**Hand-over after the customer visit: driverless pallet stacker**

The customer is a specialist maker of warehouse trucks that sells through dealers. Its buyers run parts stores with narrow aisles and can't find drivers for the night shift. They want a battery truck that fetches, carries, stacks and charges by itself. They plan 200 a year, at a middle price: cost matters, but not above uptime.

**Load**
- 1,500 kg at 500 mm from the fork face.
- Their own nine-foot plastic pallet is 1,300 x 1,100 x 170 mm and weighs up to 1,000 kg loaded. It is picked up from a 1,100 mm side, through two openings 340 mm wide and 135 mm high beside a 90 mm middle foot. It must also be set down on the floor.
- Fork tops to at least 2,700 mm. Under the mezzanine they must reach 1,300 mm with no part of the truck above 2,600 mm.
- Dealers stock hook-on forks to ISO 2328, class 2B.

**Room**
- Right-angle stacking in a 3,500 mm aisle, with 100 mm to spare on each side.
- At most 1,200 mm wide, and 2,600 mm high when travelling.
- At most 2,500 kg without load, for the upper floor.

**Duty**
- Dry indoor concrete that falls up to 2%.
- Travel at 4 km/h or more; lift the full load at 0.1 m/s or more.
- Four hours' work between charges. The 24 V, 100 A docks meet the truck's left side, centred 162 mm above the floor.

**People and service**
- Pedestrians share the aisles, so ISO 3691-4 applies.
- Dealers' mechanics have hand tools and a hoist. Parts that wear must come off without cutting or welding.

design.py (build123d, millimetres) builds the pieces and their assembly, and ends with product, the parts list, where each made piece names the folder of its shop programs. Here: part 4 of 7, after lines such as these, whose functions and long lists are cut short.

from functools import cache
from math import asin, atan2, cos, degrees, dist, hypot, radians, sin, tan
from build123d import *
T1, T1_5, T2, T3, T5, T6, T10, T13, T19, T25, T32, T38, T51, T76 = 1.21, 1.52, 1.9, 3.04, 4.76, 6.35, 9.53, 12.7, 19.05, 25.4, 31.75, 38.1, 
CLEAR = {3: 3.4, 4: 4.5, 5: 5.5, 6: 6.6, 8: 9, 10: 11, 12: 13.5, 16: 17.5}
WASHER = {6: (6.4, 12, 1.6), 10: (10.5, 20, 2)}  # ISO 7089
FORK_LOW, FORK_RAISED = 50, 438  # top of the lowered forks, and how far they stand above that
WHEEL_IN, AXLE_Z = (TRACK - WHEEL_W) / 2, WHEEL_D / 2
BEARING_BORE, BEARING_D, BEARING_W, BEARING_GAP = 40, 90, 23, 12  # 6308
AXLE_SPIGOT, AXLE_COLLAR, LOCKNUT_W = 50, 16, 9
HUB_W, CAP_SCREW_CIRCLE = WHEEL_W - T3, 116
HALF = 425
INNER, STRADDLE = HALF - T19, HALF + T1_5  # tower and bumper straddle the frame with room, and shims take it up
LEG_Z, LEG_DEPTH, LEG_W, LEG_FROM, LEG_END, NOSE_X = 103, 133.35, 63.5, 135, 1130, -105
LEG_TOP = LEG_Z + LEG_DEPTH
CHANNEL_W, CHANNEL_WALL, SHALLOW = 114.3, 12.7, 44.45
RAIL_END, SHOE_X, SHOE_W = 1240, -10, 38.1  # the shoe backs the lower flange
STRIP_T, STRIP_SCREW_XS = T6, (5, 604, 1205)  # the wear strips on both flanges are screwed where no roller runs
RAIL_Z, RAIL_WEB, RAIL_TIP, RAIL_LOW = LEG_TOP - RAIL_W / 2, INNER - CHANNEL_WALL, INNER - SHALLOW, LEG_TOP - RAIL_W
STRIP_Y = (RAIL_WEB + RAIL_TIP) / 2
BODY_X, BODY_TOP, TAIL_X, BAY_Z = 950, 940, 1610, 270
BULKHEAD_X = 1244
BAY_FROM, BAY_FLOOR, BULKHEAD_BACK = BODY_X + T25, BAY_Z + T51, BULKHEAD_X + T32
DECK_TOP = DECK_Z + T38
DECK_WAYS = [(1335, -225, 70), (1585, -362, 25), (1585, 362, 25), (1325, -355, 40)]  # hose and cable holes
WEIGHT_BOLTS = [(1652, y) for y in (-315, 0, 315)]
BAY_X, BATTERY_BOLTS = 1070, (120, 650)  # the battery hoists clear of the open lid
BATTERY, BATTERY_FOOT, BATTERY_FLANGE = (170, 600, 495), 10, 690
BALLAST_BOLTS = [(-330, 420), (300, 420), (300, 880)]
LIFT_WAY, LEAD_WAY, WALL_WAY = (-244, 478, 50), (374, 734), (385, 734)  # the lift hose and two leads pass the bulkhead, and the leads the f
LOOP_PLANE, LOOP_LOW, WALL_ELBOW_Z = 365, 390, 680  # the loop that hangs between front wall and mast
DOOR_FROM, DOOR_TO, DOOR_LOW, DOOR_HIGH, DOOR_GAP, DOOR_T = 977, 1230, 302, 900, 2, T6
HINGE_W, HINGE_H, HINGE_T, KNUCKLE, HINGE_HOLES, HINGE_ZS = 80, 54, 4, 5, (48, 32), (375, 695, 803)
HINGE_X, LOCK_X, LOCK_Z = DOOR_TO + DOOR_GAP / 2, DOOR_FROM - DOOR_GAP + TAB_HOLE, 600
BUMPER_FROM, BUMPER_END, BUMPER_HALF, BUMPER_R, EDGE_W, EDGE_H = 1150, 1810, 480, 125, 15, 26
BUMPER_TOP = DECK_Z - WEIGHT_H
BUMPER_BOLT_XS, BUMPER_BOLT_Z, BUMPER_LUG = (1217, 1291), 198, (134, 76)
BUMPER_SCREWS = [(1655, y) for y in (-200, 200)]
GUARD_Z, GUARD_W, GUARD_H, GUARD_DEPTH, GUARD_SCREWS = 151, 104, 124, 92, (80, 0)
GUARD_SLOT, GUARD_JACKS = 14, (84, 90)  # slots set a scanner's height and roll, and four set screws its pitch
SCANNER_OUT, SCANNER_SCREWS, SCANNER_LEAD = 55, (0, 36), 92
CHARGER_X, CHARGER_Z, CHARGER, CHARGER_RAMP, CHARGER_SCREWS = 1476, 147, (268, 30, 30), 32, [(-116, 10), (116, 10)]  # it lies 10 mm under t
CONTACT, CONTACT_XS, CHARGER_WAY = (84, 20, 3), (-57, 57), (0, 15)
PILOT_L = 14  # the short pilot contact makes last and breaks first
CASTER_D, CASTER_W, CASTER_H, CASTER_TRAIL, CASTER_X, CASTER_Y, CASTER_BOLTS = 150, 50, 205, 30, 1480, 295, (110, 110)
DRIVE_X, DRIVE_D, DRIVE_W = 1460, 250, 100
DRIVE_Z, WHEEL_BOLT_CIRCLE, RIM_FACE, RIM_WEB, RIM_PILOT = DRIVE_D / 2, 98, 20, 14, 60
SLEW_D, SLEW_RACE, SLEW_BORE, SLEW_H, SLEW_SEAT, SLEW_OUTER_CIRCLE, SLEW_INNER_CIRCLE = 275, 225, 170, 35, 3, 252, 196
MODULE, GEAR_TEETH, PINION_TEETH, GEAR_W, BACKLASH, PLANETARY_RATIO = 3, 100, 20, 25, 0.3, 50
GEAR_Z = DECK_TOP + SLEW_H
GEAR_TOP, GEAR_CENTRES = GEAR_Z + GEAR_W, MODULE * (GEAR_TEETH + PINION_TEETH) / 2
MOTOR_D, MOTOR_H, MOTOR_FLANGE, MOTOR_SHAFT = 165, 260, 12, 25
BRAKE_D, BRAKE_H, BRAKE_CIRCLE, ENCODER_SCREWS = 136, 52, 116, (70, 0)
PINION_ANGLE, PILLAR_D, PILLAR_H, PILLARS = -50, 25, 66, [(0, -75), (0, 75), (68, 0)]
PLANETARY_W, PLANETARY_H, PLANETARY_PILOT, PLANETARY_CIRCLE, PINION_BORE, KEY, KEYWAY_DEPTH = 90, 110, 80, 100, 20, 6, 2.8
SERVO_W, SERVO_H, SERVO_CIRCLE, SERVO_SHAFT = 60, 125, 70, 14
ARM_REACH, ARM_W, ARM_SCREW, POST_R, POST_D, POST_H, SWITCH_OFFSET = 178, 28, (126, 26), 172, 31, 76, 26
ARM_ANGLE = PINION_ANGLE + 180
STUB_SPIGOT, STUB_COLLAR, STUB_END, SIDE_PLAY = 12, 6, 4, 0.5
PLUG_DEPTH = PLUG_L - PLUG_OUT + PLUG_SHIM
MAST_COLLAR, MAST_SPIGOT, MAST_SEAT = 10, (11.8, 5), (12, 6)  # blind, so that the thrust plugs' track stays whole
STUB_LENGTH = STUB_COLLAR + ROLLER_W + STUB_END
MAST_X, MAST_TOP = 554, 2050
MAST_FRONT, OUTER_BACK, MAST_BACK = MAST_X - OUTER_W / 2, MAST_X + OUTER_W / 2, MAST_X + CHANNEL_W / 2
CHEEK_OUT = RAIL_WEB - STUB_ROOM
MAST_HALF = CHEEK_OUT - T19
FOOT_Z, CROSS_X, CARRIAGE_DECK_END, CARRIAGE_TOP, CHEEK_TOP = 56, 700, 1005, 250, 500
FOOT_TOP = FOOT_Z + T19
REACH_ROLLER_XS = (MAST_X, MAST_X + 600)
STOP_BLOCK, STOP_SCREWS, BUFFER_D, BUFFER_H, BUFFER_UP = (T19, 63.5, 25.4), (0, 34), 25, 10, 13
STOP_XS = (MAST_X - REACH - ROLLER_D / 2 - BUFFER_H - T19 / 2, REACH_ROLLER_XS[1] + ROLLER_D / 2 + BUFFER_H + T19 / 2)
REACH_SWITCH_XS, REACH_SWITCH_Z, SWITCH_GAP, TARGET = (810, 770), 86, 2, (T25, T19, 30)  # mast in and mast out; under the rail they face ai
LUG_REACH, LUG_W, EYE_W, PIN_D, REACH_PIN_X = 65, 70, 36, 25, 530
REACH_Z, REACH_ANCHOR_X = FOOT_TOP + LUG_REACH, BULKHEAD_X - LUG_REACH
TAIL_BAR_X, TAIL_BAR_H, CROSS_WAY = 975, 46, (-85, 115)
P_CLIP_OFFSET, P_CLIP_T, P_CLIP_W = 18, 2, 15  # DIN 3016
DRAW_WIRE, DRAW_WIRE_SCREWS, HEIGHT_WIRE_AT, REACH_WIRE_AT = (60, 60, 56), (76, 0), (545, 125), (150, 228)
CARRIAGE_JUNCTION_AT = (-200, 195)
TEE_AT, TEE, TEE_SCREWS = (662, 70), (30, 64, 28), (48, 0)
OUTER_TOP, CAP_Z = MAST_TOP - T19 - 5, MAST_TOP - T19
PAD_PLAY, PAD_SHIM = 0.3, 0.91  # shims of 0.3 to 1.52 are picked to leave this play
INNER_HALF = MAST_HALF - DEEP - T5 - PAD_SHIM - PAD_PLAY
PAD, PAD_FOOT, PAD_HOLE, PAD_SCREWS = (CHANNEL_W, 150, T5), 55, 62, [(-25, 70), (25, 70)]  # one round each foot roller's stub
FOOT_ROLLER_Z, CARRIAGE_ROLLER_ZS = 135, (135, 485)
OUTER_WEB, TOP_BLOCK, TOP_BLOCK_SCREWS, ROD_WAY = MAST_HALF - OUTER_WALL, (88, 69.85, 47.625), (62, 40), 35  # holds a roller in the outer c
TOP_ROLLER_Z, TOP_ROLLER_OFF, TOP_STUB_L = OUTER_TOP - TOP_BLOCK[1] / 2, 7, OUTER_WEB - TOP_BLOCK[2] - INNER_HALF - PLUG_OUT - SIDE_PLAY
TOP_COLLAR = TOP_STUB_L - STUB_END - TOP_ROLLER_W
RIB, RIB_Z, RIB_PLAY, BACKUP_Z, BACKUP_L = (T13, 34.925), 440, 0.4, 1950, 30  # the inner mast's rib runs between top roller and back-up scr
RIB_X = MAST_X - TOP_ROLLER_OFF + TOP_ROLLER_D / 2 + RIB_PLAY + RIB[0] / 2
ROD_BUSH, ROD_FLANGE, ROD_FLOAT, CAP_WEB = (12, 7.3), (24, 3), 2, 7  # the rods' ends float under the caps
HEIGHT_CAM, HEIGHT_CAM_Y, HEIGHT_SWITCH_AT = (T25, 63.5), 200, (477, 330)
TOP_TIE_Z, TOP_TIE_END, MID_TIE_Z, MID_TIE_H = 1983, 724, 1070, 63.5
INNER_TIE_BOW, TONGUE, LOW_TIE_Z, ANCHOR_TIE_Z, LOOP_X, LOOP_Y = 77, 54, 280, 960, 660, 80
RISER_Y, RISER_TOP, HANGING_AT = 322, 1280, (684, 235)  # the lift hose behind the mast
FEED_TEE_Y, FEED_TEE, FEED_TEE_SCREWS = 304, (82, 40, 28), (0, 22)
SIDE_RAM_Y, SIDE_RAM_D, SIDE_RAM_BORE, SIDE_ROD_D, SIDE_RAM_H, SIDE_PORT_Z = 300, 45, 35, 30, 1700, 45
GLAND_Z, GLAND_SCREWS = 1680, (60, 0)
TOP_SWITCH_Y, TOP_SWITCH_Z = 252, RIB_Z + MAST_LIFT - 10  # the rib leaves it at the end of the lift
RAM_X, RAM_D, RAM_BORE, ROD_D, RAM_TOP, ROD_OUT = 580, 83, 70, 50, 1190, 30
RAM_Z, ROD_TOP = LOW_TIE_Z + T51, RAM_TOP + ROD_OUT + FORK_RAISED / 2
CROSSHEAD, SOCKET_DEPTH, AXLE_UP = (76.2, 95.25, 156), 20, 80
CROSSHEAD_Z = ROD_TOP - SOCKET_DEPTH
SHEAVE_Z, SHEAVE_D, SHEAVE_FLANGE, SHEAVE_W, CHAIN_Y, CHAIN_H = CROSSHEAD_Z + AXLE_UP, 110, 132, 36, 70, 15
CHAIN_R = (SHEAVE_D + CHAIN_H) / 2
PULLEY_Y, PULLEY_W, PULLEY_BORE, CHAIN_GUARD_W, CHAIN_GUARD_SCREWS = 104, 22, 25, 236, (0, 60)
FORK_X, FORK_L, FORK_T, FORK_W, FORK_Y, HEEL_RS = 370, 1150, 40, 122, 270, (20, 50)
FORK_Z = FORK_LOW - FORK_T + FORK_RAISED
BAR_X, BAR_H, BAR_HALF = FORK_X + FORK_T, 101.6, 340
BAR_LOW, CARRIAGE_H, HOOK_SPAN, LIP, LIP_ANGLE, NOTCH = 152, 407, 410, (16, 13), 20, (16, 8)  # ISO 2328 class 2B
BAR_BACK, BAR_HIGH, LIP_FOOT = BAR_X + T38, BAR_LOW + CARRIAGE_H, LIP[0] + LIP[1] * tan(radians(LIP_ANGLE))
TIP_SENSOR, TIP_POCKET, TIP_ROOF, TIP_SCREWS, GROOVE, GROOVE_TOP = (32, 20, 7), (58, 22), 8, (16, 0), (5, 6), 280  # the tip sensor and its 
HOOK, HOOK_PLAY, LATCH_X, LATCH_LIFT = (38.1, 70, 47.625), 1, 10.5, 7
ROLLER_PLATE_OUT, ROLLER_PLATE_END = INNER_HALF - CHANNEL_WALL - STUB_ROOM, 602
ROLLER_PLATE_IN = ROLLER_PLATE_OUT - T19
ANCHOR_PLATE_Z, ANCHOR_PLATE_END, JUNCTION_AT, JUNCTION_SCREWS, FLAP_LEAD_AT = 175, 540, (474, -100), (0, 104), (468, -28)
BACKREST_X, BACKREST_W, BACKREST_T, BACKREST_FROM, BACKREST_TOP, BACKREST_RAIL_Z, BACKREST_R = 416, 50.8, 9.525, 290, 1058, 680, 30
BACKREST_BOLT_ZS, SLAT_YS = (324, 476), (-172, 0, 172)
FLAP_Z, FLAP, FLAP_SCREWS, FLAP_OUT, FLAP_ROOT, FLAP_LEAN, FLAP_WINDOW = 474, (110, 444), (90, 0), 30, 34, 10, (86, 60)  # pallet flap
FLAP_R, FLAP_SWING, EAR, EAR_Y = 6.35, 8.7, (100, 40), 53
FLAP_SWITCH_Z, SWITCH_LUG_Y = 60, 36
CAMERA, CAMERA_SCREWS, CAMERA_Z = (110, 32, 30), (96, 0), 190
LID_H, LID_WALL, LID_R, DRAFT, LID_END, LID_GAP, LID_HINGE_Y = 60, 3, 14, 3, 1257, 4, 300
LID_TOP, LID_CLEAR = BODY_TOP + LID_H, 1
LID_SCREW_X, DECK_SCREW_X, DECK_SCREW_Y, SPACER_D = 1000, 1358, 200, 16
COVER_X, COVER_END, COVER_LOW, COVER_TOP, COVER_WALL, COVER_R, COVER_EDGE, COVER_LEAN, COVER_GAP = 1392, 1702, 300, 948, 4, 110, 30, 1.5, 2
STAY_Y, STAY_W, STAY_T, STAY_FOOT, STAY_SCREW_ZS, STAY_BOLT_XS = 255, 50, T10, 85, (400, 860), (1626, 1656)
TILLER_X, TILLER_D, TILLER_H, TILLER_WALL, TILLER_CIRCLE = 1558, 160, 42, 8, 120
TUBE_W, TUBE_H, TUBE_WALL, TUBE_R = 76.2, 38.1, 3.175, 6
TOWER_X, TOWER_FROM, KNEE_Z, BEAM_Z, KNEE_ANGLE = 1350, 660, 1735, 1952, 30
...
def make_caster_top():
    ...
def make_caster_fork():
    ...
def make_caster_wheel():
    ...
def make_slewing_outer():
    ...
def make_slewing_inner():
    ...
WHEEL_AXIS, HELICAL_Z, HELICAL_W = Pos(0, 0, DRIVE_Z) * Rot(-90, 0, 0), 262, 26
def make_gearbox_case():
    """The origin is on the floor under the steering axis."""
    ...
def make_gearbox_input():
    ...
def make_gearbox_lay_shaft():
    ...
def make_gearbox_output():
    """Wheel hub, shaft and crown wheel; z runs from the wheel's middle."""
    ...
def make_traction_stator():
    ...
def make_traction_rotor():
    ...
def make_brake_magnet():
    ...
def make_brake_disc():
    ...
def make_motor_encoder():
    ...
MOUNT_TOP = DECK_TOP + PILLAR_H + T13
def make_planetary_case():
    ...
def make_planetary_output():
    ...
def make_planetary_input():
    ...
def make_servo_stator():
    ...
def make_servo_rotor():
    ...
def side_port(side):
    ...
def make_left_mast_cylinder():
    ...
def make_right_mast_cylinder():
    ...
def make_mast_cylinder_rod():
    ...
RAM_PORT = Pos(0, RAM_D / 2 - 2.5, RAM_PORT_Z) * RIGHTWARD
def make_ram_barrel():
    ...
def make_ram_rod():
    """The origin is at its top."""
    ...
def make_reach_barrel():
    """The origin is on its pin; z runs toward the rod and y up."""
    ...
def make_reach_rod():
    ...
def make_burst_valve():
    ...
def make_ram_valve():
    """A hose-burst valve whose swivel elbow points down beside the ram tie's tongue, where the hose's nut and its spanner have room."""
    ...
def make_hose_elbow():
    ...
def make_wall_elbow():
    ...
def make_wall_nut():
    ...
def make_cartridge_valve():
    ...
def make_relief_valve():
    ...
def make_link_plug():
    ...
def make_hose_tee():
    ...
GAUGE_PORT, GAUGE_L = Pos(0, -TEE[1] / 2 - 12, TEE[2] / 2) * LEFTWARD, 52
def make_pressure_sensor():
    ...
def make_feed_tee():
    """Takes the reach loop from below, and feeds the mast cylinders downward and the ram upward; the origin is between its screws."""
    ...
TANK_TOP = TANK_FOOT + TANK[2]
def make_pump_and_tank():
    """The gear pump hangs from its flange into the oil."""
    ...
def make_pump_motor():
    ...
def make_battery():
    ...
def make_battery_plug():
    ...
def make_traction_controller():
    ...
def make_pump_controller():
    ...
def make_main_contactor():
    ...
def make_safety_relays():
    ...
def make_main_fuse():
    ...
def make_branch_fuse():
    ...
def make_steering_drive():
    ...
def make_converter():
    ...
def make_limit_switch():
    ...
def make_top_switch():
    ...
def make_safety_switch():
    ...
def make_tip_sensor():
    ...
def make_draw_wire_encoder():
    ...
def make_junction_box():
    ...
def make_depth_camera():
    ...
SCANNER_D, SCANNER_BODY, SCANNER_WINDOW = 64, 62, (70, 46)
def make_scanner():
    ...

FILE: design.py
@cache
def make_scanner_window():
    """The beam leaves its middle, 187 mm above the floor, passes over the charging block and meets the lying 200 mm test piece of ISO 3691-4."""
    (d, high), z = SCANNER_WINDOW, SCANNER_BODY
    return turned((0, z), (d, z, 4), (d, z + high, 4), (0, z + high))


LIDAR_BASE = 16


@cache
def make_lidar():
    with BuildPart() as part:
        Cylinder(LIDAR_D / 2 + 2, LIDAR_BASE, align=ON_BASE)
        threads = tap(4, [p * DOWN for p in on(UP, circle(LIDAR_CIRCLE, 4, 45))], 8)
    return threaded(part, threads)


@cache
def make_lidar_window():
    return turned((0, LIDAR_BASE), (LIDAR_D, LIDAR_BASE), (LIDAR_D - 2, LIDAR_H, 10), (0, LIDAR_H))


NIPPLE = (9.4, 6)


@cache
def make_signal_lamp():
    """Hangs from the head; z points down, and its lead leaves through a moulded nipple."""
    with BuildPart() as part:
        revolve(lathe_profile((0, -NIPPLE[1]), (NIPPLE[0], -NIPPLE[1]), (NIPPLE[0], 0), (LAMP_D + 14, 0), (LAMP_D + 14, 14), (LAMP_D - 12, 24), (LAMP_D - 12, LAMP_BASE), (0, LAMP_BASE)), Axis.Z)
        threads = tap(4, [p * DOWN for p in on(UP, grid(*LAMP_SCREWS))], 9)
    return threaded(part, threads)


@cache
def make_lamp_lens():
    return turned((0, LAMP_BASE), (LAMP_D, LAMP_BASE, 4), (LAMP_D, LAMP_H, 14), (0, LAMP_H))


SPOT_BODY = Pos(0, 0, SPOT_DROP) * Rot(-SPOT_TILT, 0, 0)


@cache
def make_side_light():
    """A line light in its yoke; z points down and y outward."""
    w, d, h = SPOT
    with BuildPart() as part:
        Box(w + 6, 22, SPOT_DROP + 10, align=ON_BASE)
        with Locations((0, 0, 14)):
            Box(w, 22, SPOT_DROP, align=ON_BASE, mode=CUT)
        with Locations(SPOT_BODY):
            Box(w, d, h)
        add(ring(0, *NIPPLE, -NIPPLE[1]))
        threads = tap(5, [p * DOWN for p in on(UP, grid(*SPOT_SCREWS))], 8)
    return threaded(part, threads)


@cache
def make_side_light_lens():
    w, d, h = SPOT
    with BuildPart() as part:
        with Locations(SPOT_BODY * Pos(0, 0, h / 2)):
            Box(w - 4, d - 4, 8, align=ON_BASE)
    return part.part


@cache
def make_status_light():
    with BuildPart() as part:
        with BuildSketch():
            RectangleRounded(*STATUS_LIGHT[:2], 6)
        extrude(amount=STATUS_LIGHT[2])
        with Locations(*on(UP, grid(*STATUS_SCREWS), STATUS_LIGHT[2])):
            CounterBoreHole(CLEAR[4] / 2, 4.5, 2.5)
    return part.part

@cache
def make_charging_block():
    w, h, depth = CHARGER
    with BuildPart() as part:
        with BuildSketch():
            add(outline((-w / 2, 0), (w / 2, 0), (w / 2, h / 2), (w / 2 - CHARGER_RAMP, h), (CHARGER_RAMP - w / 2, h), (-w / 2, h / 2)))
        extrude(amount=depth)
        with Locations(*[(x, h / 2, depth) for x in CONTACT_XS]):
            Box(*CONTACT, align=ON_BASE)
        with Locations((0, h / 2, depth)):
            Box(PILOT_L, *CONTACT[1:], align=ON_BASE)
        drill(CLEAR[6], CHARGER_SCREWS)
    return part.part


@cache
def make_contact_edge():
    """The rubber switch strip round the bumper, whose rim backs all its height; the origin is as for the bumper plate."""
    with BuildPart() as part:
        with BuildSketch(Plane.XY.offset(T32)):
            with Locations((-TAIL_X, 0)):
                add(outline(*mirrored((BUMPER_FROM, BUMPER_HALF + EDGE_W), (BUMPER_END + EDGE_W, BUMPER_HALF + EDGE_W, BUMPER_R + EDGE_W))))
        extrude(amount=-EDGE_H)
        fillet([e for e in part.edges() if e.bounding_box().size.Z < 1 and e.center().X > BUMPER_FROM - TAIL_X + 1], 7)
        with BuildSketch():
            with Locations((-TAIL_X, 0)):
                add(outline(*mirrored((BUMPER_FROM, BUMPER_HALF), (BUMPER_END, BUMPER_HALF, BUMPER_R))))
        extrude(amount=T32, mode=CUT)
    return part.part


# ---------------------------------------------------------------- The load


@cache
def make_pallet():
    """The origin is under the middle of its deck."""
    length, width, height = PALLET
    with BuildPart() as part:
        with BuildSketch():
            RectangleRounded(length, width, 30)
        extrude(amount=PALLET_DECK)
        with BuildSketch():
            with GridLocations((length - PALLET_FOOT) / 2 - 4, width - PALLET_FOOT - 8, 3, 2):
                RectangleRounded(PALLET_FOOT, PALLET_FOOT, 26)
            with GridLocations((length - PALLET_FOOT) / 2 - 4, 0, 3, 1):
                RectangleRounded(PALLET_FOOT, MIDDLE_FOOT_W, 26)
        extrude(amount=PALLET_DECK - height, taper=3)
    return part.part


@cache
def make_tray_stack():
    length, width, height = STACK
    with BuildPart() as part:
        with BuildSketch():
            RectangleRounded(length - 30, width - 30, 105)
        extrude(amount=height)
        with BuildSketch(*[Plane.XY.offset(z) for z in range(height, 0, -TRAY_PITCH)]):
            RectangleRounded(length, width, 120)
        extrude(amount=-TRAY_PITCH * 0.6)
    return part.part


# ---------------------------------------------------------------- Where the pieces go; of a pair, the left one comes first


def pattern(places, points, z=0):
    """The same points on several faces."""
    return [p for place in places for p in on(place, points, z)]


def lifted(places, z):
    """The places, moved along their own z."""
    return [place * Pos(0, 0, z) for place in places]


def flipped(places):
    return [place * DOWN for place in places]


def facing(x, y, z):
    """A left and a right place, each with its y toward the middle."""
    return [Pos(x, -y, z), Pos(x, y, z) * Rot(0, 0, 180)]


def lengthwise(x, y, z):
    """A left and a right place for a channel that runs to the rear, open toward the middle."""
    return [Pos(x, -y, z) * Rot(0, 90, 0), Pos(x, y, z) * DOWN * Rot(0, 90, 0)]


def shelves(x, y, z, thickness):
    """A left and a right place for one flat plate whose y runs outward."""
    return [Pos(x, -y, z + thickness) * DOWN, Pos(x, y, z)]


AXLES = outboard(0, HALF, AXLE_Z)
HUBS = lifted(AXLES, WHEEL_IN - HALF)
WHEEL_BEARINGS = lifted(AXLES, AXLE_COLLAR) + lifted(AXLES, AXLE_COLLAR + BEARING_W + BEARING_GAP)
CASTERS = [Pos(CASTER_X, s * CASTER_Y) for s in SIDES]
PINS = [Pos(x, -PIN_GRIP / 2, REACH_Z) * LEFTWARD for x in (REACH_ANCHOR_X, REACH_PIN_X)]
LUGS = [p * Rot(0, 0, 90) for p in flanks(REACH_ANCHOR_X, EYE_W / 2 + 1, REACH_Z, T19)] + flanks(REACH_PIN_X, EYE_W / 2 + 1, REACH_Z, T19)
STOP_BLOCKS = [Pos(x, s * RAIL_WEB, RAIL_Z) * OUTWARD[-s] * Rot(0, 0, 180 * (s == end)) for x, end in zip(STOP_XS, SIDES) for s in SIDES]
BUFFERS = [p * Pos(T19 / 2, 0, BUFFER_UP) * REARWARD for p in STOP_BLOCKS]
STRIPS = [Pos(SHOE_X, s * STRIP_Y, RAIL_LOW + CHANNEL_WALL) for s in SIDES]
UPPER_STRIPS = [Pos(SHOE_X, s * STRIP_Y, LEG_TOP - CHANNEL_WALL) * DOWN for s in SIDES]
BUMPER = Pos(TAIL_X, 0, BUMPER_TOP - T32)
SCANNERS = [guard * SCANNER_PLACE for guard in GUARD_PLACES]
CHARGER_PLACE = Pos(CHARGER_X, -HALF, CHARGER_Z) * LEFTWARD
BATTERY_PLACE = Pos(BAY_X, 0, BAY_FLOOR)
WALL_ELBOW = Pos(BODY_X, LOOP_PLANE, WALL_ELBOW_Z) * FORWARD * Rot(0, 0, 180)
DOWELS = [p for x, z in TOWER_DOWELS for p in outboard(TOWER_X + x, HALF + DOWEL_OUT - DOWEL[1], TOWER_BOLT_Z + z)]

DRIVE = Pos(DRIVE_X, 0)
WHEEL, MOTOR, ARM = DRIVE * WHEEL_AXIS, DRIVE * Pos(0, 0, GEAR_TOP), DRIVE * Pos(0, 0, GEAR_TOP) * Rot(0, 0, ARM_ANGLE)
BRAKE, PINION = MOTOR * Pos(0, 0, MOTOR_H), DRIVE * PINION_PLACE
PINION_SHAFT = PINION * Rot(0, 0, 180 / PINION_TEETH + PINION_ANGLE % (360 / GEAR_TEETH) * GEAR_TEETH / PINION_TEETH)
PLANETARY, SERVO = PINION * Pos(0, 0, MOUNT_TOP), PINION * Pos(0, 0, MOUNT_TOP + PLANETARY_H)
POSTS = [DRIVE * p * Pos(0, 0, DECK_TOP) for p in POST_PLACES]
POWER_PACK, VALVE_BLOCK = Pos(*TANK_AT, TANK_Z), Pos(*BLOCK_AT, DECK_TOP)
ELBOWS, CARTRIDGES, RELIEFS, LINK_PLUGS = ([VALVE_BLOCK * p for p in seats] for seats in (PORT_SEATS, VALVE_SEATS[:-2], VALVE_SEATS[-2:], LINK_SEATS))
PANEL = Pos(PANEL_FACE, 0) * REARWARD
BOARD_PLACE = PANEL * Pos(*BOARD_AT, STANDOFF_H)

STUBS = [p for x in REACH_ROLLER_XS for p in outboard(x, CHEEK_OUT, RAIL_Z)] + [p for z in CARRIAGE_ROLLER_ZS for p in outboard(MAST_X, ROLLER_PLATE_OUT, z + FORK_RAISED)]
MAST_STUBS, TOP_BLOCKS = outboard(MAST_X, INNER_HALF, FOOT_ROLLER_Z), [Pos(MAST_X, s * OUTER_WEB, TOP_ROLLER_Z) * Rot(90 * s, 0, 0) for s in SIDES]
TOP_STUBS = pattern(TOP_BLOCKS, [(-TOP_ROLLER_OFF, 0)], TOP_BLOCK[2])
ROLLERS = lifted(STUBS[:4], STUB_COLLAR) + lifted(MAST_STUBS, MAST_COLLAR) + lifted(STUBS[4:], STUB_COLLAR)
TOP_ROLLERS, PLUG_SEATS = lifted(TOP_STUBS, TOP_COLLAR), lifted(STUBS, STUB_LENGTH - PLUG_DEPTH) + lifted(TOP_STUBS, TOP_STUB_L - PLUG_DEPTH)
PADS = lifted(MAST_STUBS, PAD_SHIM)
BACKUPS, BACKUP_NUTS = ([Pos(x, s * TOP_SWITCH_Y, BACKUP_Z) * REARWARD for s in SIDES] for x in (RIB_X + RIB[0] / 2 + RIB_PLAY, OUTER_BACK))
SIDE_RAMS, RAM = facing(MAST_X, SIDE_RAM_Y, FOOT_TOP), Pos(RAM_X, 0, RAM_Z)
ROD_ENDS = lifted(SIDE_RAMS, CAP_Z - FOOT_TOP)
BURST_VALVES, RAM_VALVE = [p * side_port(s) for p, s in zip(SIDE_RAMS, SIDES)], RAM * RAM_PORT
CROSSHEAD_PLACE, SHEAVE_AXLE = Pos(RAM_X, 0, CROSSHEAD_Z), Pos(RAM_X, 0, SHEAVE_Z) * LEFTWARD
SHEAVE_BEARINGS = outboard(RAM_X, SHEAVE_SEAT, SHEAVE_Z)
REAR_ANCHORS = on(Pos(RAM_X + CHAIN_R, 0), grid(0, 2 * CHAIN_Y), ANCHOR_TIE_Z + T38)
FRONT_ANCHORS = on(Pos(RAM_X - CHAIN_R, 0), grid(0, 2 * CHAIN_Y), FORK_Z + ANCHOR_PLATE_Z + T25)
REACH_CYLINDER = Pos(REACH_ANCHOR_X, 0, REACH_Z) * FORWARD
DRAW_WIRES = [Pos(BULKHEAD_X, *REACH_WIRE_AT) * FORWARD, Pos(*HEIGHT_WIRE_AT, FOOT_TOP)]
TEE_PLACE, MID_TIE_BACK = Pos(*TEE_AT, FOOT_TOP), Pos(OUTER_BACK + T10, 0, MID_TIE_Z + MID_TIE_H / 2) * REARWARD
GAUGE, FEED_TEE_PLACE = TEE_PLACE * GAUGE_PORT, MID_TIE_BACK * Pos(FEED_TEE_Y, 0)

FORKS = on(Pos(FORK_X, 0), grid(0, 2 * FORK_Y), FORK_Z)
TOP_HOOKS = pattern(FORKS, [(FORK_T, 0)], BAR_HIGH)
LATCHES = pattern(TOP_HOOKS, [(LATCH_X, 0)], LATCH_DEPTH)
TIP_SENSORS = [p * TIP_SEAT for p in FORKS]
LOAD = Pos(FORK_X, 0, FORK_Z) * BLADE * Pos(-FORK_X, 0)
BACKREST_WASHERS = [p for z in BACKREST_BOLT_ZS for p in outboard(BAR_X + T38 / 2, BAR_HALF, FORK_Z + z)]
FLAP_PLACE = Pos(BAR_X, 0, FORK_Z + FLAP_Z) * FORWARD
JUNCTIONS = [Pos(*JUNCTION_AT, FORK_Z + ANCHOR_PLATE_Z + T25), Pos(CROSS_X + T19, *CARRIAGE_JUNCTION_AT) * REARWARD * Rot(0, 0, 90)]
SWITCH_LUG = Pos(BAR_X, SWITCH_LUG_Y + T6, FORK_Z + BAR_LOW) * LEFTWARD

# Inductive switches: the seat of each one's lock nut, and how far its face lies below that
SWITCH_SEATS = [(p * Pos(SWITCH_OFFSET, 0, POST_H + T5), DECK_TOP + POST_H + T5 - GEAR_TOP - T10 - SWITCH_GAP) for p in POSTS]
SWITCH_SEATS += [(Pos(x, -MAST_HALF, REACH_SWITCH_Z) * RIGHTWARD, INNER - SHOE_W - SWITCH_GAP - MAST_HALF) for x in REACH_SWITCH_XS]
SWITCH_SEATS += [(Pos(OUTER_BACK, TOP_SWITCH_Y, TOP_SWITCH_Z) * REARWARD, OUTER_BACK - RIB_X - RIB[0] / 2 - SWITCH_GAP)]
SWITCH_SEATS += [(SWITCH_LUG * Pos(T38 / 2, FLAP_SWITCH_Z - BAR_LOW, T6), EAR_Y - SWITCH_GAP - SWITCH_LUG_Y)]
SWITCH_SEATS += [(Pos(0, ROLLER_PLATE_IN, FORK_Z) * LEFTWARD * Pos(*HEIGHT_SWITCH_AT), HEIGHT_CAM_Y - SWITCH_GAP - ROLLER_PLATE_IN)]
SWITCHES = [seat * Pos(0, 0, -below) for seat, below in SWITCH_SEATS]
THIN_NUTS = [seat for seat, _ in SWITCH_SEATS] + flipped(lifted(BUTTON_PLACES + [ANTENNA_PLACE], -T2))

DOOR_HINGES = [Pos(HINGE_X, s * HALF, z) * Rot(-90 * s, 0, 0) for s in SIDES for z in HINGE_ZS]
LID_HINGES = [Pos(LID_HINGE_X, s * LID_HINGE_Y, LID_TOP) for s in SIDES]
HINGE_WASHERS = flipped(on(UP, LID_HINGE_HOLES, LID_TOP - LID_WALL))
LID_NUTS = lifted(HINGE_WASHERS, HINGE_WASHER_T)
COVER = Pos(COVER_X, 0, COVER_LOW)
TABS = flanks(DOOR_FROM - DOOR_GAP, HALF - DOOR_T - T6, LOCK_Z, T6) + [p * Rot(0, 0, 90) for x in (DECK_SCREW_X, LID_SCREW_X) for p in facing(x, INNER, BODY_TOP - T6)]
TABS += [Pos(BULKHEAD_BACK, s * DECK_SCREW_Y, BODY_TOP - T6) for s in SIDES]
TABS += [Pos(BOX_END - T3 - T6, s * (BOX_HALF - T2), z) * REARWARD * Rot(0, 0, 90 + 90 * s) for z in BOX_TAB_ZS for s in SIDES]
TABS += [p * Rot(0, 0, 90) for x in HEAD_TAB_XS for p in facing(x, HEAD_HALF - T3, HEAD_LOW + T3)]

BOX_WALL, SCREEN_PLACE, SPEAKER = Pos(BOX_X + BOX_FRONT_T, 0) * REARWARD, Pos(BOX_END, 0, SCREEN_Z) * REARWARD, Pos(SPEAKER_X, 0, BOX_LOW + T2)
JUNCTIONS += [BOX_WALL * Pos(*BOX_JUNCTION_AT) * Rot(0, 0, 90)]
HEAD, LIDAR, LAMP = Pos(HEAD_X, 0, HEAD_LOW), Pos(LIDAR_X, 0, HEAD_TOP + T6), Pos(LAMP_X, 0, HEAD_LOW) * DOWN
SIDE_LIGHTS, HANGER = flipped(facing(SPOT_X, SPOT_Y, HEAD_LOW)), Pos(HANGER_X, 0, HEAD_LOW)
CAMERAS = [Pos(BAR_X, 0, FORK_Z + CAMERA_Z) * FORWARD, HANGER * HANGER_FACE]
UNITS = {name: PANEL * Pos(*at) for name, (at, _, _) in POWER_UNITS.items()} | {name: BOX_WALL * Pos(*at) for name, (at, _, _) in BOX_UNITS.items()}

COVER_WASHERS = on(UP, LID_SCREWS + TOP_DECK_SCREWS, LID_TOP) + on(COVER * COVER_BACK, COVER_SCREWS)
PAD_WASHERS = pattern(PADS, PAD_SCREWS, PAD[2])
NECK_WASHERS = [p for x, z in NECK_SCREWS for p in outboard(x, HEAD_HALF, z)]
HEAD_INSIDE = Pos(0, 0, HEAD_LOW + T3)
BOX_WAYS = [(s * BOX_WAY_Y, z) for z in CROSSBAR_ZS for s in SIDES]
STATUS_HOLES, HEAD_CAMERA_HOLES, LEVEL_HOLES = pattern(STATUS_PLACES, grid(*STATUS_SCREWS)), on(CAMERAS[1], grid(*CAMERA_SCREWS)), on(LIDAR, circle(LEVEL_CIRCLE, 3, 90))
SMALL_LOCK_NUTS = flipped(lifted(STATUS_HOLES, -T2) + lifted(HEAD_CAMERA_HOLES, -T3))
HEAD_LOCK_NUTS = flipped(lifted(LEVEL_HOLES, -T6 - T3) + on(HANGER, HANGER_SCREWS, -T3))
CLINCH_NUTS = flipped([p for x, z in NECK_SCREWS for p in outboard(x, HEAD_HALF - T3, z)])

# What holds the fork lead above its hanging loop, and ahead of its pulley
LEAD_CLIP, CABLE_GLAND = MID_TIE_BACK * Pos(P_CLIP_OFFSET - RISER_Y, 0) * Rot(0, 0, 180), Pos(RAM_X + CHAIN_R, -PULLEY_Y, ANCHOR_TIE_Z + T38)

# Cable bushes: hole, wall and places
BUSHES = {
    "Tower bush": (WAY_D, CROSSBAR_HALF + TUBE_WALL - INNER, flipped(outboard(TOWER_X, INNER, TOWER_BOLT_Z))),
    "Tube bush": (WAY_D, TUBE_WALL, on(Pos(TOWER_X + TUBE_H / 2, 0) * REARWARD, BOX_WAYS) + [Pos(TOWER_X, 0, BEAM_TOP)] + on(HEAD_INSIDE, [(HEAD_WAY_X, 0)])
                  + [p for z in CROSSBAR_ZS for p in outboard(TOWER_X, CROSSBAR_HALF + TUBE_WALL, z)]),
    "Box bush": (WAY_D, BOX_FRONT_T, on(BOX_WALL, BOX_WAYS)),
    "Scanner bush": (16, T3, pattern(GUARD_PLACES, [(0, SCANNER_LEAD)], T3)),
    "Lead bush": (10, T3, on(HEAD_INSIDE, HEAD_LEADS[-1:])),
    "Battery way bush": (BATTERY_WAY[2], T32 + T10, on(PANEL, [BATTERY_WAY[:2]])),
    "Lift way bush": (LIFT_WAY[2], T32, [Pos(BULKHEAD_BACK, *LIFT_WAY[:2]) * REARWARD]),
    "Lead way bush": (WAY_D, T32, [Pos(BULKHEAD_BACK, *LEAD_WAY) * REARWARD]),
    "Wall bush": (WAY_D, T25, [Pos(BODY_X, *WALL_WAY) * FORWARD]),
    "Hose way bush": (DECK_WAYS[0][2], T38, on(UP, [DECK_WAYS[0][:2]], DECK_TOP)),
    "Carriage bush": (WAY_D, T19, [Pos(CROSS_X + T19, *CROSS_WAY) * REARWARD]),
    "Ram tie bush": (WAY_D, T51, [Pos(LOOP_X, -LOOP_Y, RAM_Z)]),
}

CAP, BUTTON, SUNK, GRUB, HEX = "ISO4762", "ISO7380", "ISO10642", "ISO4026", "ISO4017"
SCREWS = {
    "Hub cap screw": (BUTTON, 6, 12, pattern(HUBS, HUB_CAP_SCREWS, HUB_W + T3)),
    "Caster bolt": (CAP, 10, 25, flipped(pattern(CASTERS, grid(*CASTER_BOLTS), CASTER_H - 8))),
    "Weight bolt": (CAP, 16, 65, on(UP, WEIGHT_BOLTS, DECK_TOP)),
    "Bumper bolt": (CAP, 10, 25, [p for x in BUMPER_BOLT_XS for p in outboard(x, STRADDLE + T10, BUMPER_BOLT_Z)]),
    "Bumper screw": (CAP, 10, 45, flipped(on(UP, BUMPER_SCREWS, BUMPER_TOP - T32))),
    "Guard screw": (BUTTON, 6, 12, pattern([p * Pos(0, GUARD_H / 2) for p in GUARD_PLACES], grid(*GUARD_SCREWS), T3)),
    "Guard set screw": (GRUB, 5, 6, pattern([p * Pos(0, GUARD_H / 2) for p in GUARD_PLACES], grid(*GUARD_JACKS), 6)),
    "Scanner screw": (BUTTON, 4, 10, flipped(pattern(SCANNERS, grid(*SCANNER_SCREWS), -T3))),
    "Charger screw": (CAP, 6, 40, on(CHARGER_PLACE, CHARGER_SCREWS, CHARGER[2])),
    "Battery bolt": (CAP, 12, 30, on(BATTERY_PLACE, grid(*BATTERY_BOLTS), BATTERY_FOOT)),
    "Stop block screw": (CAP, 8, 35, pattern(STOP_BLOCKS, grid(*STOP_SCREWS), STOP_BLOCK[2])),
    "Strip screw": (CAP, 5, 25, [Pos(x, s * STRIP_Y, LEG_Z) * DOWN for s in SIDES for x in STRIP_SCREW_XS]),
    "Upper strip screw": (SUNK, 5, 16, pattern(UPPER_STRIPS, [(x - SHOE_X, 0) for x in STRIP_SCREW_XS], STRIP_T)),
    "Ballast bolt": (CAP, 16, 60, on(Pos(BULKHEAD_BACK, 0) * REARWARD, BALLAST_BOLTS)),
    "Slewing ring bolt": (CAP, 10, 40, on(DRIVE, circle(SLEW_OUTER_CIRCLE, 12, 15), DECK_TOP - SLEW_SEAT + SLEW_H - 11)),
    "Gear bolt": (CAP, 10, 65, on(DRIVE, GEAR_BOLTS, GEAR_TOP - 11)),
    "Wheel bolt": (CAP, 12, 30, flipped(on(WHEEL, circle(WHEEL_BOLT_CIRCLE, 5), RIM_FACE - RIM_WEB))),
    "Motor bolt": (CAP, 8, 30, on(MOTOR, MOTOR_BOLTS, MOTOR_FLANGE)),
    "Brake screw": (CAP, 6, 65, on(BRAKE, circle(BRAKE_CIRCLE, 3, 60), BRAKE_H)),
    "Encoder screw": (CAP, 4, 10, on(BRAKE, grid(*ENCODER_SCREWS), BRAKE_H + 3)),
    "Arm screw": (CAP, 8, 25, on(ARM, ARM_SCREWS, T10)),
    "Pillar bolt": (CAP, 10, 100, on(PLANETARY, PILLARS) + lifted(POSTS, POST_H + T5)),
    "Planetary screw": (CAP, 6, 20, on(PLANETARY, circle(PLANETARY_CIRCLE, 4, 45), 10)),
    "Servo screw": (CAP, 5, 16, on(SERVO, circle(SERVO_CIRCLE, 4, 45), 8)),
    "Pinion screw": (CAP, 6, 16, [PINION * Pos(0, 0, GEAR_Z - 3) * DOWN]),
    "Tank screw": (HEX, 8, 12, on(POWER_PACK, grid(*TANK_SCREWS), TANK_FOOT)),
    "Pump motor bolt": (CAP, 8, 25, on(POWER_PACK, grid(*PUMP_BOLTS), TANK_TOP + PUMP_H + 10)),
    "Valve block bolt": (CAP, 8, 80, on(VALVE_BLOCK, BLOCK_BOLTS, BLOCK[2])),
    "Panel bolt": (CAP, 8, 25, on(PANEL, PANEL_BOLTS)),
    "Power unit screw": (CAP, 5, 12, on(PANEL, unit_screws(POWER_UNITS), UNIT_FOOT)),
    "Board screw": (CAP, 3, 6, on(BOARD_PLACE, BOARD_HOLES, BOARD[2])),
    "Cylinder foot screw": (CAP, 12, 35, flipped(lifted(SIDE_RAMS, -T19))),
    "Gland screw": (SUNK, 8, 25, pattern(outboard(MAST_X, MAST_HALF, FOOT_TOP + GLAND_Z), grid(*GLAND_SCREWS))),
    "Top block screw": (SUNK, 10, 35, pattern(outboard(MAST_X, MAST_HALF, TOP_ROLLER_Z), grid(*TOP_BLOCK_SCREWS))),
    "Rod screw": (CAP, 8, 25, lifted(ROD_ENDS, ROD_BUSH[1] + ROD_FLANGE[1])),
    "Tee screw": (CAP, 6, 16, on(TEE_PLACE, grid(*TEE_SCREWS), 5)),
    "Feed tee screw": (CAP, 6, 35, on(FEED_TEE_PLACE, grid(*FEED_TEE_SCREWS), FEED_TEE[2])),
    "Draw wire screw": (CAP, 5, 12, pattern(DRAW_WIRES, grid(*DRAW_WIRE_SCREWS), 4)),
    "Pad screw": (BUTTON, 6, 16, lifted(PAD_WASHERS, WASHER_T)),
    "Ram screw": (CAP, 12, 60, [RAM * Pos(0, 0, -T51) * DOWN]),
    "Crosshead set screw": (GRUB, 8, 12, [CROSSHEAD_PLACE * p * Pos(0, 0, 12 - (CROSSHEAD[0] - ROD_D + 0.05) / 2) for p in SET_SCREW_PLACES]),
    "Chain guard screw": (CAP, 6, 12, on(CROSSHEAD_PLACE, grid(*CHAIN_GUARD_SCREWS), CROSSHEAD[2] + T3)),
    "Tip sensor screw": (CAP, 3, 10, pattern(TIP_SENSORS, grid(*TIP_SCREWS), TIP_SENSOR[2] - 3)),

    "Backrest bolt": (CAP, 10, 25, lifted(BACKREST_WASHERS, WASHER[10][2] + BACKREST_T)),
    "Flap screw": (BUTTON, 6, 45, on(FLAP_PLACE, grid(*FLAP_SCREWS), FLAP_OUT + T1)),
    "Junction screw": (CAP, 4, 12, pattern(JUNCTIONS, grid(*JUNCTION_SCREWS), UNIT_FOOT)),
    "Camera screw": (CAP, 4, 30, on(CAMERAS[0], grid(*CAMERA_SCREWS), CAMERA[2] - 6)),
    "Mast clip screw": (BUTTON, 6, 10, lifted([LEAD_CLIP], P_CLIP_T)),
    "Door hinge screw": (SUNK, 5, 10, pattern(DOOR_HINGES, grid(*HINGE_HOLES), HINGE_T)),
    "Door screw": (BUTTON, 6, 16, outboard(LOCK_X, HALF, LOCK_Z)),
    "Lid hinge screw": (SUNK, 5, 16, on(UP, LID_HINGE_HOLES, LID_TOP + HINGE_T)),
    "Lid screw": (BUTTON, 6, 70, lifted(COVER_WASHERS[:6], WASHER_T)),
    "Stay bolt": (CAP, 8, 20, [Pos(x, s * STAY_Y, DECK_TOP + STAY_T) for x in STAY_BOLT_XS for s in SIDES]),
    "Cover screw": (BUTTON, 6, 12, lifted(COVER_WASHERS[6:], WASHER_T)),
    "Tiller cap screw": (BUTTON, 5, 16, flipped(on(COVER * TILLER_PLACE, circle(TILLER_CIRCLE, 3), -COVER_WALL))),
    "Tower bolt": (CAP, 10, 25, pattern(outboard(TOWER_X, STRADDLE + T6, TOWER_BOLT_Z), grid(*TOWER_BOLTS))),
    "Box bolt": (CAP, 8, 16, on(BOX_WALL, BOX_BOLTS)),
    "Box unit screw": (CAP, 5, 10, on(BOX_WALL, unit_screws(BOX_UNITS), UNIT_FOOT)),
    "Speaker screw": (BUTTON, 4, 8, flipped(on(SPEAKER, grid(*SPEAKER_SCREWS), -T2))),
    "Status light screw": (BUTTON, 4, 12, lifted(STATUS_HOLES, STATUS_LIGHT[2] - 2.5)),
    "Screen screw": (BUTTON, 4, 10, flipped(on(SCREEN_PLACE, grid(*SCREEN_SCREWS), -T3))),
    "Box door screw": (BUTTON, 6, 10, on(Pos(BOX_END, 0) * REARWARD, BOX_DOOR_SCREWS)),
    "Neck screw": (CAP, 6, 16, lifted(NECK_WASHERS, WASHER[6][2] + T5)),
    "Lidar screw": (CAP, 4, 12, flipped(on(LIDAR, circle(LIDAR_CIRCLE, 4, 45), -T6))),
    "Levelling screw": (CAP, 5, 16, LEVEL_HOLES),
    "Levelling set screw": (GRUB, 5, 6, on(LIDAR, circle(LEVEL_CIRCLE, 3, 105), 6 - T6)),
    "Lamp screw": (CAP, 4, 10, flipped(on(LAMP, grid(*LAMP_SCREWS), -T3))),
    "Side light screw": (CAP, 5, 10, flipped(pattern(SIDE_LIGHTS, grid(*SPOT_SCREWS), -T3))),
    "Hanger screw": (CAP, 5, 14, on(HANGER, HANGER_SCREWS, T3)),
    "Head camera screw": (CAP, 4, 35, lifted(HEAD_CAMERA_HOLES, CAMERA[2] - 6)),
    "Head floor screw": (BUTTON, 6, 10, flipped(on(UP, HEAD_FLOOR_SCREWS, HEAD_LOW))),
}


def screws(name):
    *size, places = SCREWS[name]
    return [place * make_screw(*size) for place in places]


def bushes(name):
    *size, places = BUSHES[name]
    return [place * make_bush(*size) for place in places]


# ---------------------------------------------------------------- The product

S235, S355, DC01, ALLOY, ALUMINIUM, ACETAL = "mild steel S235", "structural steel S355", "steel DC01", "alloy steel 42CrMo4", "aluminium 6061-T6", "acetal (POM)"
BLACK, RED, ZINC, RED_ABS, WHITE = "#25272b paint", "#d8372a paint", "zinc steel", "#d8372a plastic", "#e6e4da plastic"

# Made pieces by material and finish, with the number of each
MADE = {
    (S355, BLACK): {
        "Left side plate": 1, "Right side plate": 1, "Left rail": 1, "Right rail": 1, "Rail shoe": 2, "Leg channel": 2, "Leg cap": 4, "Leg top": 2, "Front wall": 1, "Battery floor": 1, "Bulkhead": 1,
        "Drive plate": 1, "Caster plate": 2, "Clevis lug": 4, "Wheel axle": 2, "Wheel hub": 2, "Drive rim": 1, "Left cheek": 1, "Right cheek": 1, "Mast foot": 1, "Cross plate": 1,
        "Tail bar": 1, "Carriage deck": 1, "Left outer channel": 1, "Right outer channel": 1, "Outer top tie": 1, "Outer mid tie": 1, "Roller stub": 8, "Mast stub": 2, "Inner channel": 2, "Mast cap": 2,
        "Inner top tie": 1, "Anchor tie": 1, "Ram tie": 1, "Crosshead": 1, "Upper bar": 1, "Lower bar": 1, "Carriage post": 2, "Roller plate": 2, "Anchor plate": 1, "Switch lug": 1,
        "Top block": 2, "Top stub": 2, "Mast rib": 2},
    (S235, BLACK): {
        "Screw tab": 16, "Hub cap": 2, "Counterweight": 1, "Bumper plate": 1, "Bumper lug": 2, "Chain guard": 1, "Backrest hoop": 1, "Backrest rail": 1,
        "Backrest slat": 3, "Side door": 2, "Cover stay": 2, "Tower foot": 2, "Tower post": 2, "Tower knee": 2, "Tower beam": 1, "Tower crossbar": 2, "Tie rod": 1, "Box boss": 4, "Neck": 1,
        "Box front": 1, "Box door": 1, "Head wrap": 1, "Head side": 2, "Head floor": 1, "Camera hanger": 1, "Ballast slab": 1, "Switch target": 2, "Height cam": 1},
    (S235, ZINC): {"Bearing spacer": 2, "Stop block": 4, "Stop arm": 1, "Stop post": 2, "Switch tab": 2, "Steering pillar": 3, "Steering mount": 1, "Tower shim": 2, "Bumper shim": 2, "Pad shim": 2,
                   "Plug shim": len(PLUG_SEATS), "Rod bush": 2},
    (S235, RED): {"Scanner guard": 2},
    (DC01, BLACK): {"Box hood": 1, "Box floor": 1},
    (ALLOY, "blackened steel"): {"Ring gear": 1, "Steering pinion": 1, "Clevis pin": 2, "Sheave axle": 1, "Chain sheave": 2},
    ("wear steel 450 HB", "steel"): {"Wear strip": 2, "Upper wear strip": 2},
    ("stainless steel 304", "stainless steel"): {"Nameplate": 1},
    ("stainless spring steel 301", "stainless steel"): {"Pallet flap": 1},
    (ALUMINIUM, "aluminium"): {"Power panel": 1, "Valve block": 1, "Levelling plate": 1, "Flap spacer": 2, "Lid spacer": 6},
    (ACETAL, WHITE): {"Thrust plug": len(PLUG_SEATS), "Side pad": 2},
    (ACETAL, "black plastic"): {"Cable pulley": 1},
    ("ABS", RED_ABS): {"Battery lid": 1, "Top deck": 1, "Rear cover": 1, "Tiller cap": 1},
    ("FR4", "green plastic"): {"Valve board": 1},
}

FINE_THREADS = {"Wheel axle": make_wheel_axle, "Switch tab": make_switch_tab, "Left cheek": make_left_cheek, "Right outer channel": make_right_outer_channel, "Switch lug": make_switch_lug,
                "Anchor tie": make_anchor_tie, "Valve block": make_valve_block, "Roller plate": make_roller_plate}

STEEL, GREY, CASE = "steel", "#6d7278 paint", "black plastic"
GEARBOX, PLANETARY_UNIT = "helical-bevel wheel gearbox 21:1, oil filled", "planetary gearbox 50:1, size 90"
TRACTION_MOTOR, STEERING_MOTOR = "AC traction motor 24 V 2.5 kW 2230 rpm, with a thermistor", "servo motor 24 V 400 W 1.27 N m with multi-turn absolute safety encoder"
SIDE_CYLINDER, RAM_CYLINDER = "hydraulic cylinder 35/30 x 1470, single-acting, 200 bar", "hydraulic cylinder 70/50 x 740, single-acting, 200 bar"
REACH_UNIT, PACK = "hydraulic cylinder 45/30 x 510, double-acting, 200 bar", "gear pump 6 cm3 on a 10 l tank, with strainer, 10 um pressure filter, breather, check valve and relief valve 120 bar"
CASTER, HINGE, SCANNER = "sprung swivel caster 150 x 50, 700 kg, preload set by a screw", "butt hinge 80 x 54, stainless", "safety laser scanner 24 V 4 W, 275 degrees"

# Bought units: the pieces of each, with number, shape, material, finish and grams
BOUGHT = {
    "ball bearing 6308-2RS C3 40 x 90 x 23": {"Bearing inner ring": (6, make_bearing_inner, STEEL, STEEL, 230), "Bearing outer ring": (6, make_bearing_outer, STEEL, STEEL, 400)},
    "mast roller 88 x 40 x 28, full complement of rollers, 70 kN static, sealed": {"Roller inner ring": (10, make_bearing_inner, STEEL, STEEL, 230), "Roller": (10, make_roller_outer, STEEL, STEEL, 720)},
    "track roller NUTR35-X 72 x 35 x 29, 58 kN static, sealed": {"Top roller inner ring": (2, make_top_roller_inner, STEEL, STEEL, 200), "Top roller": (2, make_top_roller, STEEL, STEEL, 430)},
    "forged sensor fork ISO 2328 2B, 40 x 122 x 1150, 1000 kg at 500": {"Fork": (2, make_fork, ALLOY, BLACK, 58000)},
    "locknut KM8 M40x1.5, self-locking": {"Locknut": (2, make_locknut, STEEL, STEEL, 85)},
    "press-on tyre 230 x 85, polyurethane on a steel band": {"Load tyre": (2, make_load_tyre, "polyurethane", "#a08c4a plastic", 2900)},
    "press-on tyre 250 x 100, polyurethane on a steel band": {"Drive tyre": (1, make_drive_tyre, "polyurethane", "#a08c4a plastic", 4300)},
    CASTER: {"Caster top": (2, make_caster_top, STEEL, BLACK, 1700), "Caster fork": (2, make_caster_fork, STEEL, BLACK, 3200), "Caster wheel": (2, make_caster_wheel, "polyurethane", "#5c5436 plastic", 2500)},
    "safety contact edge 24 V, 8k2, self-adhesive": {"Contact edge": (1, make_contact_edge, "rubber EPDM", "black rubber", 900)},
    SCANNER: {"Safety scanner": (2, make_scanner, "aluminium", CASE, 450), "Scanner window": (2, make_scanner_window, "PC", "#c8342c plastic", 120)},
    "charging contact plate 24 V 100 A, with a pilot contact": {"Charging block": (1, make_charging_block, "PA6", CASE, 450)},
    "LiFePO4 battery 24 V 280 Ah in a steel case, with CAN BMS, shunt, thermistors, charge relay and a plug with signal pins": {
        "Battery": (1, make_battery, STEEL, GREY, 85000), "Battery plug": (1, make_battery_plug, "PC", "red plastic", 250)},
    "polyurethane buffer 25 x 10, 90 Shore A, M6": {"Buffer": (4, make_buffer, "polyurethane", "black rubber", 12)},
    "four-point slewing ring bearing 275 x 170 x 35, sealed": {"Slewing outer ring": (1, make_slewing_outer, STEEL, STEEL, 4800), "Slewing inner ring": (1, make_slewing_inner, STEEL, STEEL, 4300)},
    GEARBOX: {"Gearbox case": (1, make_gearbox_case, "cast iron", GREY, 22000), "Gearbox input": (1, make_gearbox_input, STEEL, STEEL, 1200),
              "Gearbox lay shaft": (1, make_gearbox_lay_shaft, STEEL, STEEL, 2600), "Gearbox output": (1, make_gearbox_output, STEEL, STEEL, 5000)},
    TRACTION_MOTOR: {"Traction stator": (1, make_traction_stator, "aluminium", GREY, 17000), "Traction rotor": (1, make_traction_rotor, STEEL, STEEL, 10000)},
    "spring-applied brake 24 V 30 W 32 N m": {"Brake magnet": (1, make_brake_magnet, STEEL, ZINC, 3800), "Brake disc": (1, make_brake_disc, STEEL, STEEL, 350)},
    "hollow-shaft two-channel safety encoder 24 V, 1024 pulses, PL d, with a second output for the drive": {"Motor encoder": (1, make_motor_encoder, "aluminium", CASE, 180)},
    PLANETARY_UNIT: {"Planetary case": (1, make_planetary_case, STEEL, "aluminium", 2400), "Planetary input": (1, make_planetary_input, STEEL, STEEL, 220),
                     "Planetary output": (1, make_planetary_output, STEEL, STEEL, 1000)},
    STEERING_MOTOR: {"Steering stator": (1, make_servo_stator, "aluminium", BLACK, 1000), "Steering rotor": (1, make_servo_rotor, STEEL, STEEL, 450)},
    "parallel key DIN 6885 6 x 6 x 20": {"Pinion key": (1, make_pinion_key, STEEL, STEEL, 6)},
    "shaft end washer 28 x 6.6 x 3": {"End washer": (1, make_end_washer, STEEL, ZINC, 14)},
    "inductive switch M12x1 24 V PNP, range 4": {"Limit switch": (2, make_limit_switch, "brass", "nickel", 30)},
    "inductive switch M12x1 24 V PNP, range 4, short, with a side lead": {"Top switch": (1, make_top_switch, "brass", "nickel", 20)},
    "two-channel inductive safety switch M12x1 24 V, flush, range 4, PL d": {"Reach switch": (2, make_safety_switch, "brass", "nickel", 30), "Height switch": (1, make_safety_switch, "brass", "nickel", 30)},
    "two-channel inductive safety switch M12x1 24 V, flush, range 4 on all metals, PL d": {"Flap switch": (1, make_safety_switch, "brass", "nickel", 30)},
    "set screw M10 x 30 with a brass pad": {"Back-up screw": (2, make_backup_screw, STEEL, "blackened steel", 14)},
    "flat photoelectric sensor 24 V PNP, 32 x 20 x 7": {"Tip sensor": (2, make_tip_sensor, "stainless steel", "stainless steel", 20)},
    "anti-vibration mount 30 x 20, M8": {"Rubber mount": (4, make_rubber_mount, "rubber", "black rubber", 45)},
    PACK: {"Pump and tank": (1, make_pump_and_tank, STEEL, BLACK, 16000)},
    "DC pump motor 24 V 3 kW 2600 rpm, suppressed": {"Pump motor": (1, make_pump_motor, STEEL, BLACK, 14000)},
    "proportional poppet cartridge valve M20x1.5, 24 V 20 W, normally shut both ways, with manual override": {"Cartridge valve": (6, make_cartridge_valve, STEEL, CASE, 380)},
    "relief cartridge valve M20x1.5 with an anti-cavitation check, 65 bar": {"Bore side relief": (1, make_relief_valve, STEEL, ZINC, 170)},
    "relief cartridge valve M20x1.5 with an anti-cavitation check, 115 bar": {"Rod side relief": (1, make_relief_valve, STEEL, ZINC, 170)},
    "hex socket screw plug M12x1.5 with a seal": {"Link plug": (2, make_link_plug, STEEL, ZINC, 11)},
    "banjo hose elbow M18x1.5": {"Hose elbow": (5, make_hose_elbow, STEEL, ZINC, 95)},
    "hose-burst valve M16x1.5": {"Burst valve": (2, make_burst_valve, STEEL, ZINC, 120)},
    "hose-burst valve M16x1.5 with a swivel elbow": {"Ram valve": (1, make_ram_valve, STEEL, ZINC, 200)},
    "bulkhead hose elbow M18x1.5": {"Wall elbow": (1, make_wall_elbow, STEEL, ZINC, 150)},
    "bulkhead lock nut M18x1.5": {"Wall elbow nut": (1, make_wall_nut, STEEL, ZINC, 15)},
    "hydraulic distributor, three ways": {"Feed tee": (1, make_feed_tee, STEEL, BLACK, 650)},
    "two-channel pressure sensor 24 V, 160 bar, M12x1.5, PL d": {"Pressure sensor": (1, make_pressure_sensor, "stainless steel", "stainless steel", 70)},
    "hydraulic distributor, four ways": {"Hose tee": (1, make_hose_tee, STEEL, ZINC, 450)},
    REACH_UNIT: {"Reach barrel": (1, make_reach_barrel, STEEL, BLACK, 6000), "Reach rod": (1, make_reach_rod, STEEL, "chrome", 3700)},
    SIDE_CYLINDER: {"Left mast cylinder": (1, make_left_mast_cylinder, STEEL, BLACK, 10000), "Right mast cylinder": (1, make_right_mast_cylinder, STEEL, BLACK, 10000),
                    "Mast cylinder rod": (2, make_mast_cylinder_rod, STEEL, "chrome", 10000)},
    RAM_CYLINDER: {"Ram barrel": (1, make_ram_barrel, STEEL, BLACK, 13000), "Ram rod": (1, make_ram_rod, STEEL, "chrome", 13500)},
    "leaf chain anchor bolt M16 for BL534": {"Chain anchor": (4, make_chain_anchor, STEEL, ZINC, 210)},
    "circlip DIN 471 40 x 1.75": {"Large circlip": (12, None, "spring steel", "blackened steel", 6)},
    "circlip DIN 471 35 x 1.5": {"Top circlip": (2, None, "spring steel", "blackened steel", 4)},
    "circlip DIN 471 25 x 1.2": {"Small circlip": (3, None, "spring steel", "blackened steel", 2)},
    "spring index plunger M20x1.5 with a 12 mm pin and a rest position": {"Fork latch": (2, make_fork_latch, STEEL, ZINC, 80), "Latch pin": (2, make_latch_pin, STEEL, ZINC, 70)},
    "AC traction controller 24 V 350 A with encoder and thermistor inputs, brake output, precharge and safe torque off, CAN": {"Traction controller": (1, make_traction_controller, "aluminium", CASE, 1700)},
    "DC pump controller 24 V 250 A, CAN": {"Pump controller": (1, make_pump_controller, "aluminium", CASE, 1300)},
    "contactor 24 V 300 A with a mirror contact": {"Main contactor": (2, make_main_contactor, "PA6", CASE, 750)},
    "safety relay module 24 V with force-guided contacts and a speed monitor, PL d": {"Safety relays": (1, make_safety_relays, "PC", "yellow plastic", 300)},
    "slow fuse 250 A in its holder": {"Main fuse": (1, make_main_fuse, "PA6", CASE, 180)},
    "bolt-down fuse 40 A in its holder": {"Steering fuse": (1, make_branch_fuse, "PA6", CASE, 70)},
    "bolt-down fuse 30 A in its holder": {"Control fuse": (1, make_branch_fuse, "PA6", CASE, 70)},
    "servo drive 24 V 30 A, 60 A peak, with safe torque off and safe position, CAN": {"Steering drive": (1, make_steering_drive, "aluminium", CASE, 600)},
    "isolated DC converter 24 V 15 A with fused outputs and a remote switch input": {"Converter": (1, make_converter, "aluminium", "aluminium", 650)},
    "standoff M3 x 10, male and female": {"Standoff": (len(BOARD_HOLES), make_standoff, "brass", "brass", 2)},
    "draw-wire encoder 24 V 3 m, CAN": {"Draw wire encoder": (2, make_draw_wire_encoder, "aluminium", "aluminium", 450)},
    "sensor junction box 24 V, M12 plugs": {"Junction box": (len(JUNCTIONS), make_junction_box, "PA6", CASE, 120)},
    "depth camera 24 V 5 W": {"Depth camera": (2, make_depth_camera, "aluminium", CASE, 220)},
    HINGE: {"Hinge frame leaf": (8, make_hinge_frame_leaf, "stainless steel", "stainless steel", 80), "Hinge door leaf": (8, make_hinge_door_leaf, "stainless steel", "stainless steel", 70)},
    "large washer ISO 7093 M6": {"Cover washer": (len(COVER_WASHERS), make_large_washer, STEEL, "blackened steel", 3), "Pad washer": (len(PAD_WASHERS), make_large_washer, STEEL, ZINC, 3)},
    "large washer ISO 7093 M5": {"Hinge washer": (len(HINGE_WASHERS), make_hinge_washer, STEEL, ZINC, 1.5)},
    "rubber-lined P-clip DIN 3016, 8": {"Lead clip": (1, None, STEEL, ZINC, 10)},
    "cable gland M16x1.5 for 5 to 10": {"Cable gland": (1, make_cable_gland, "brass", "nickel", 25)},
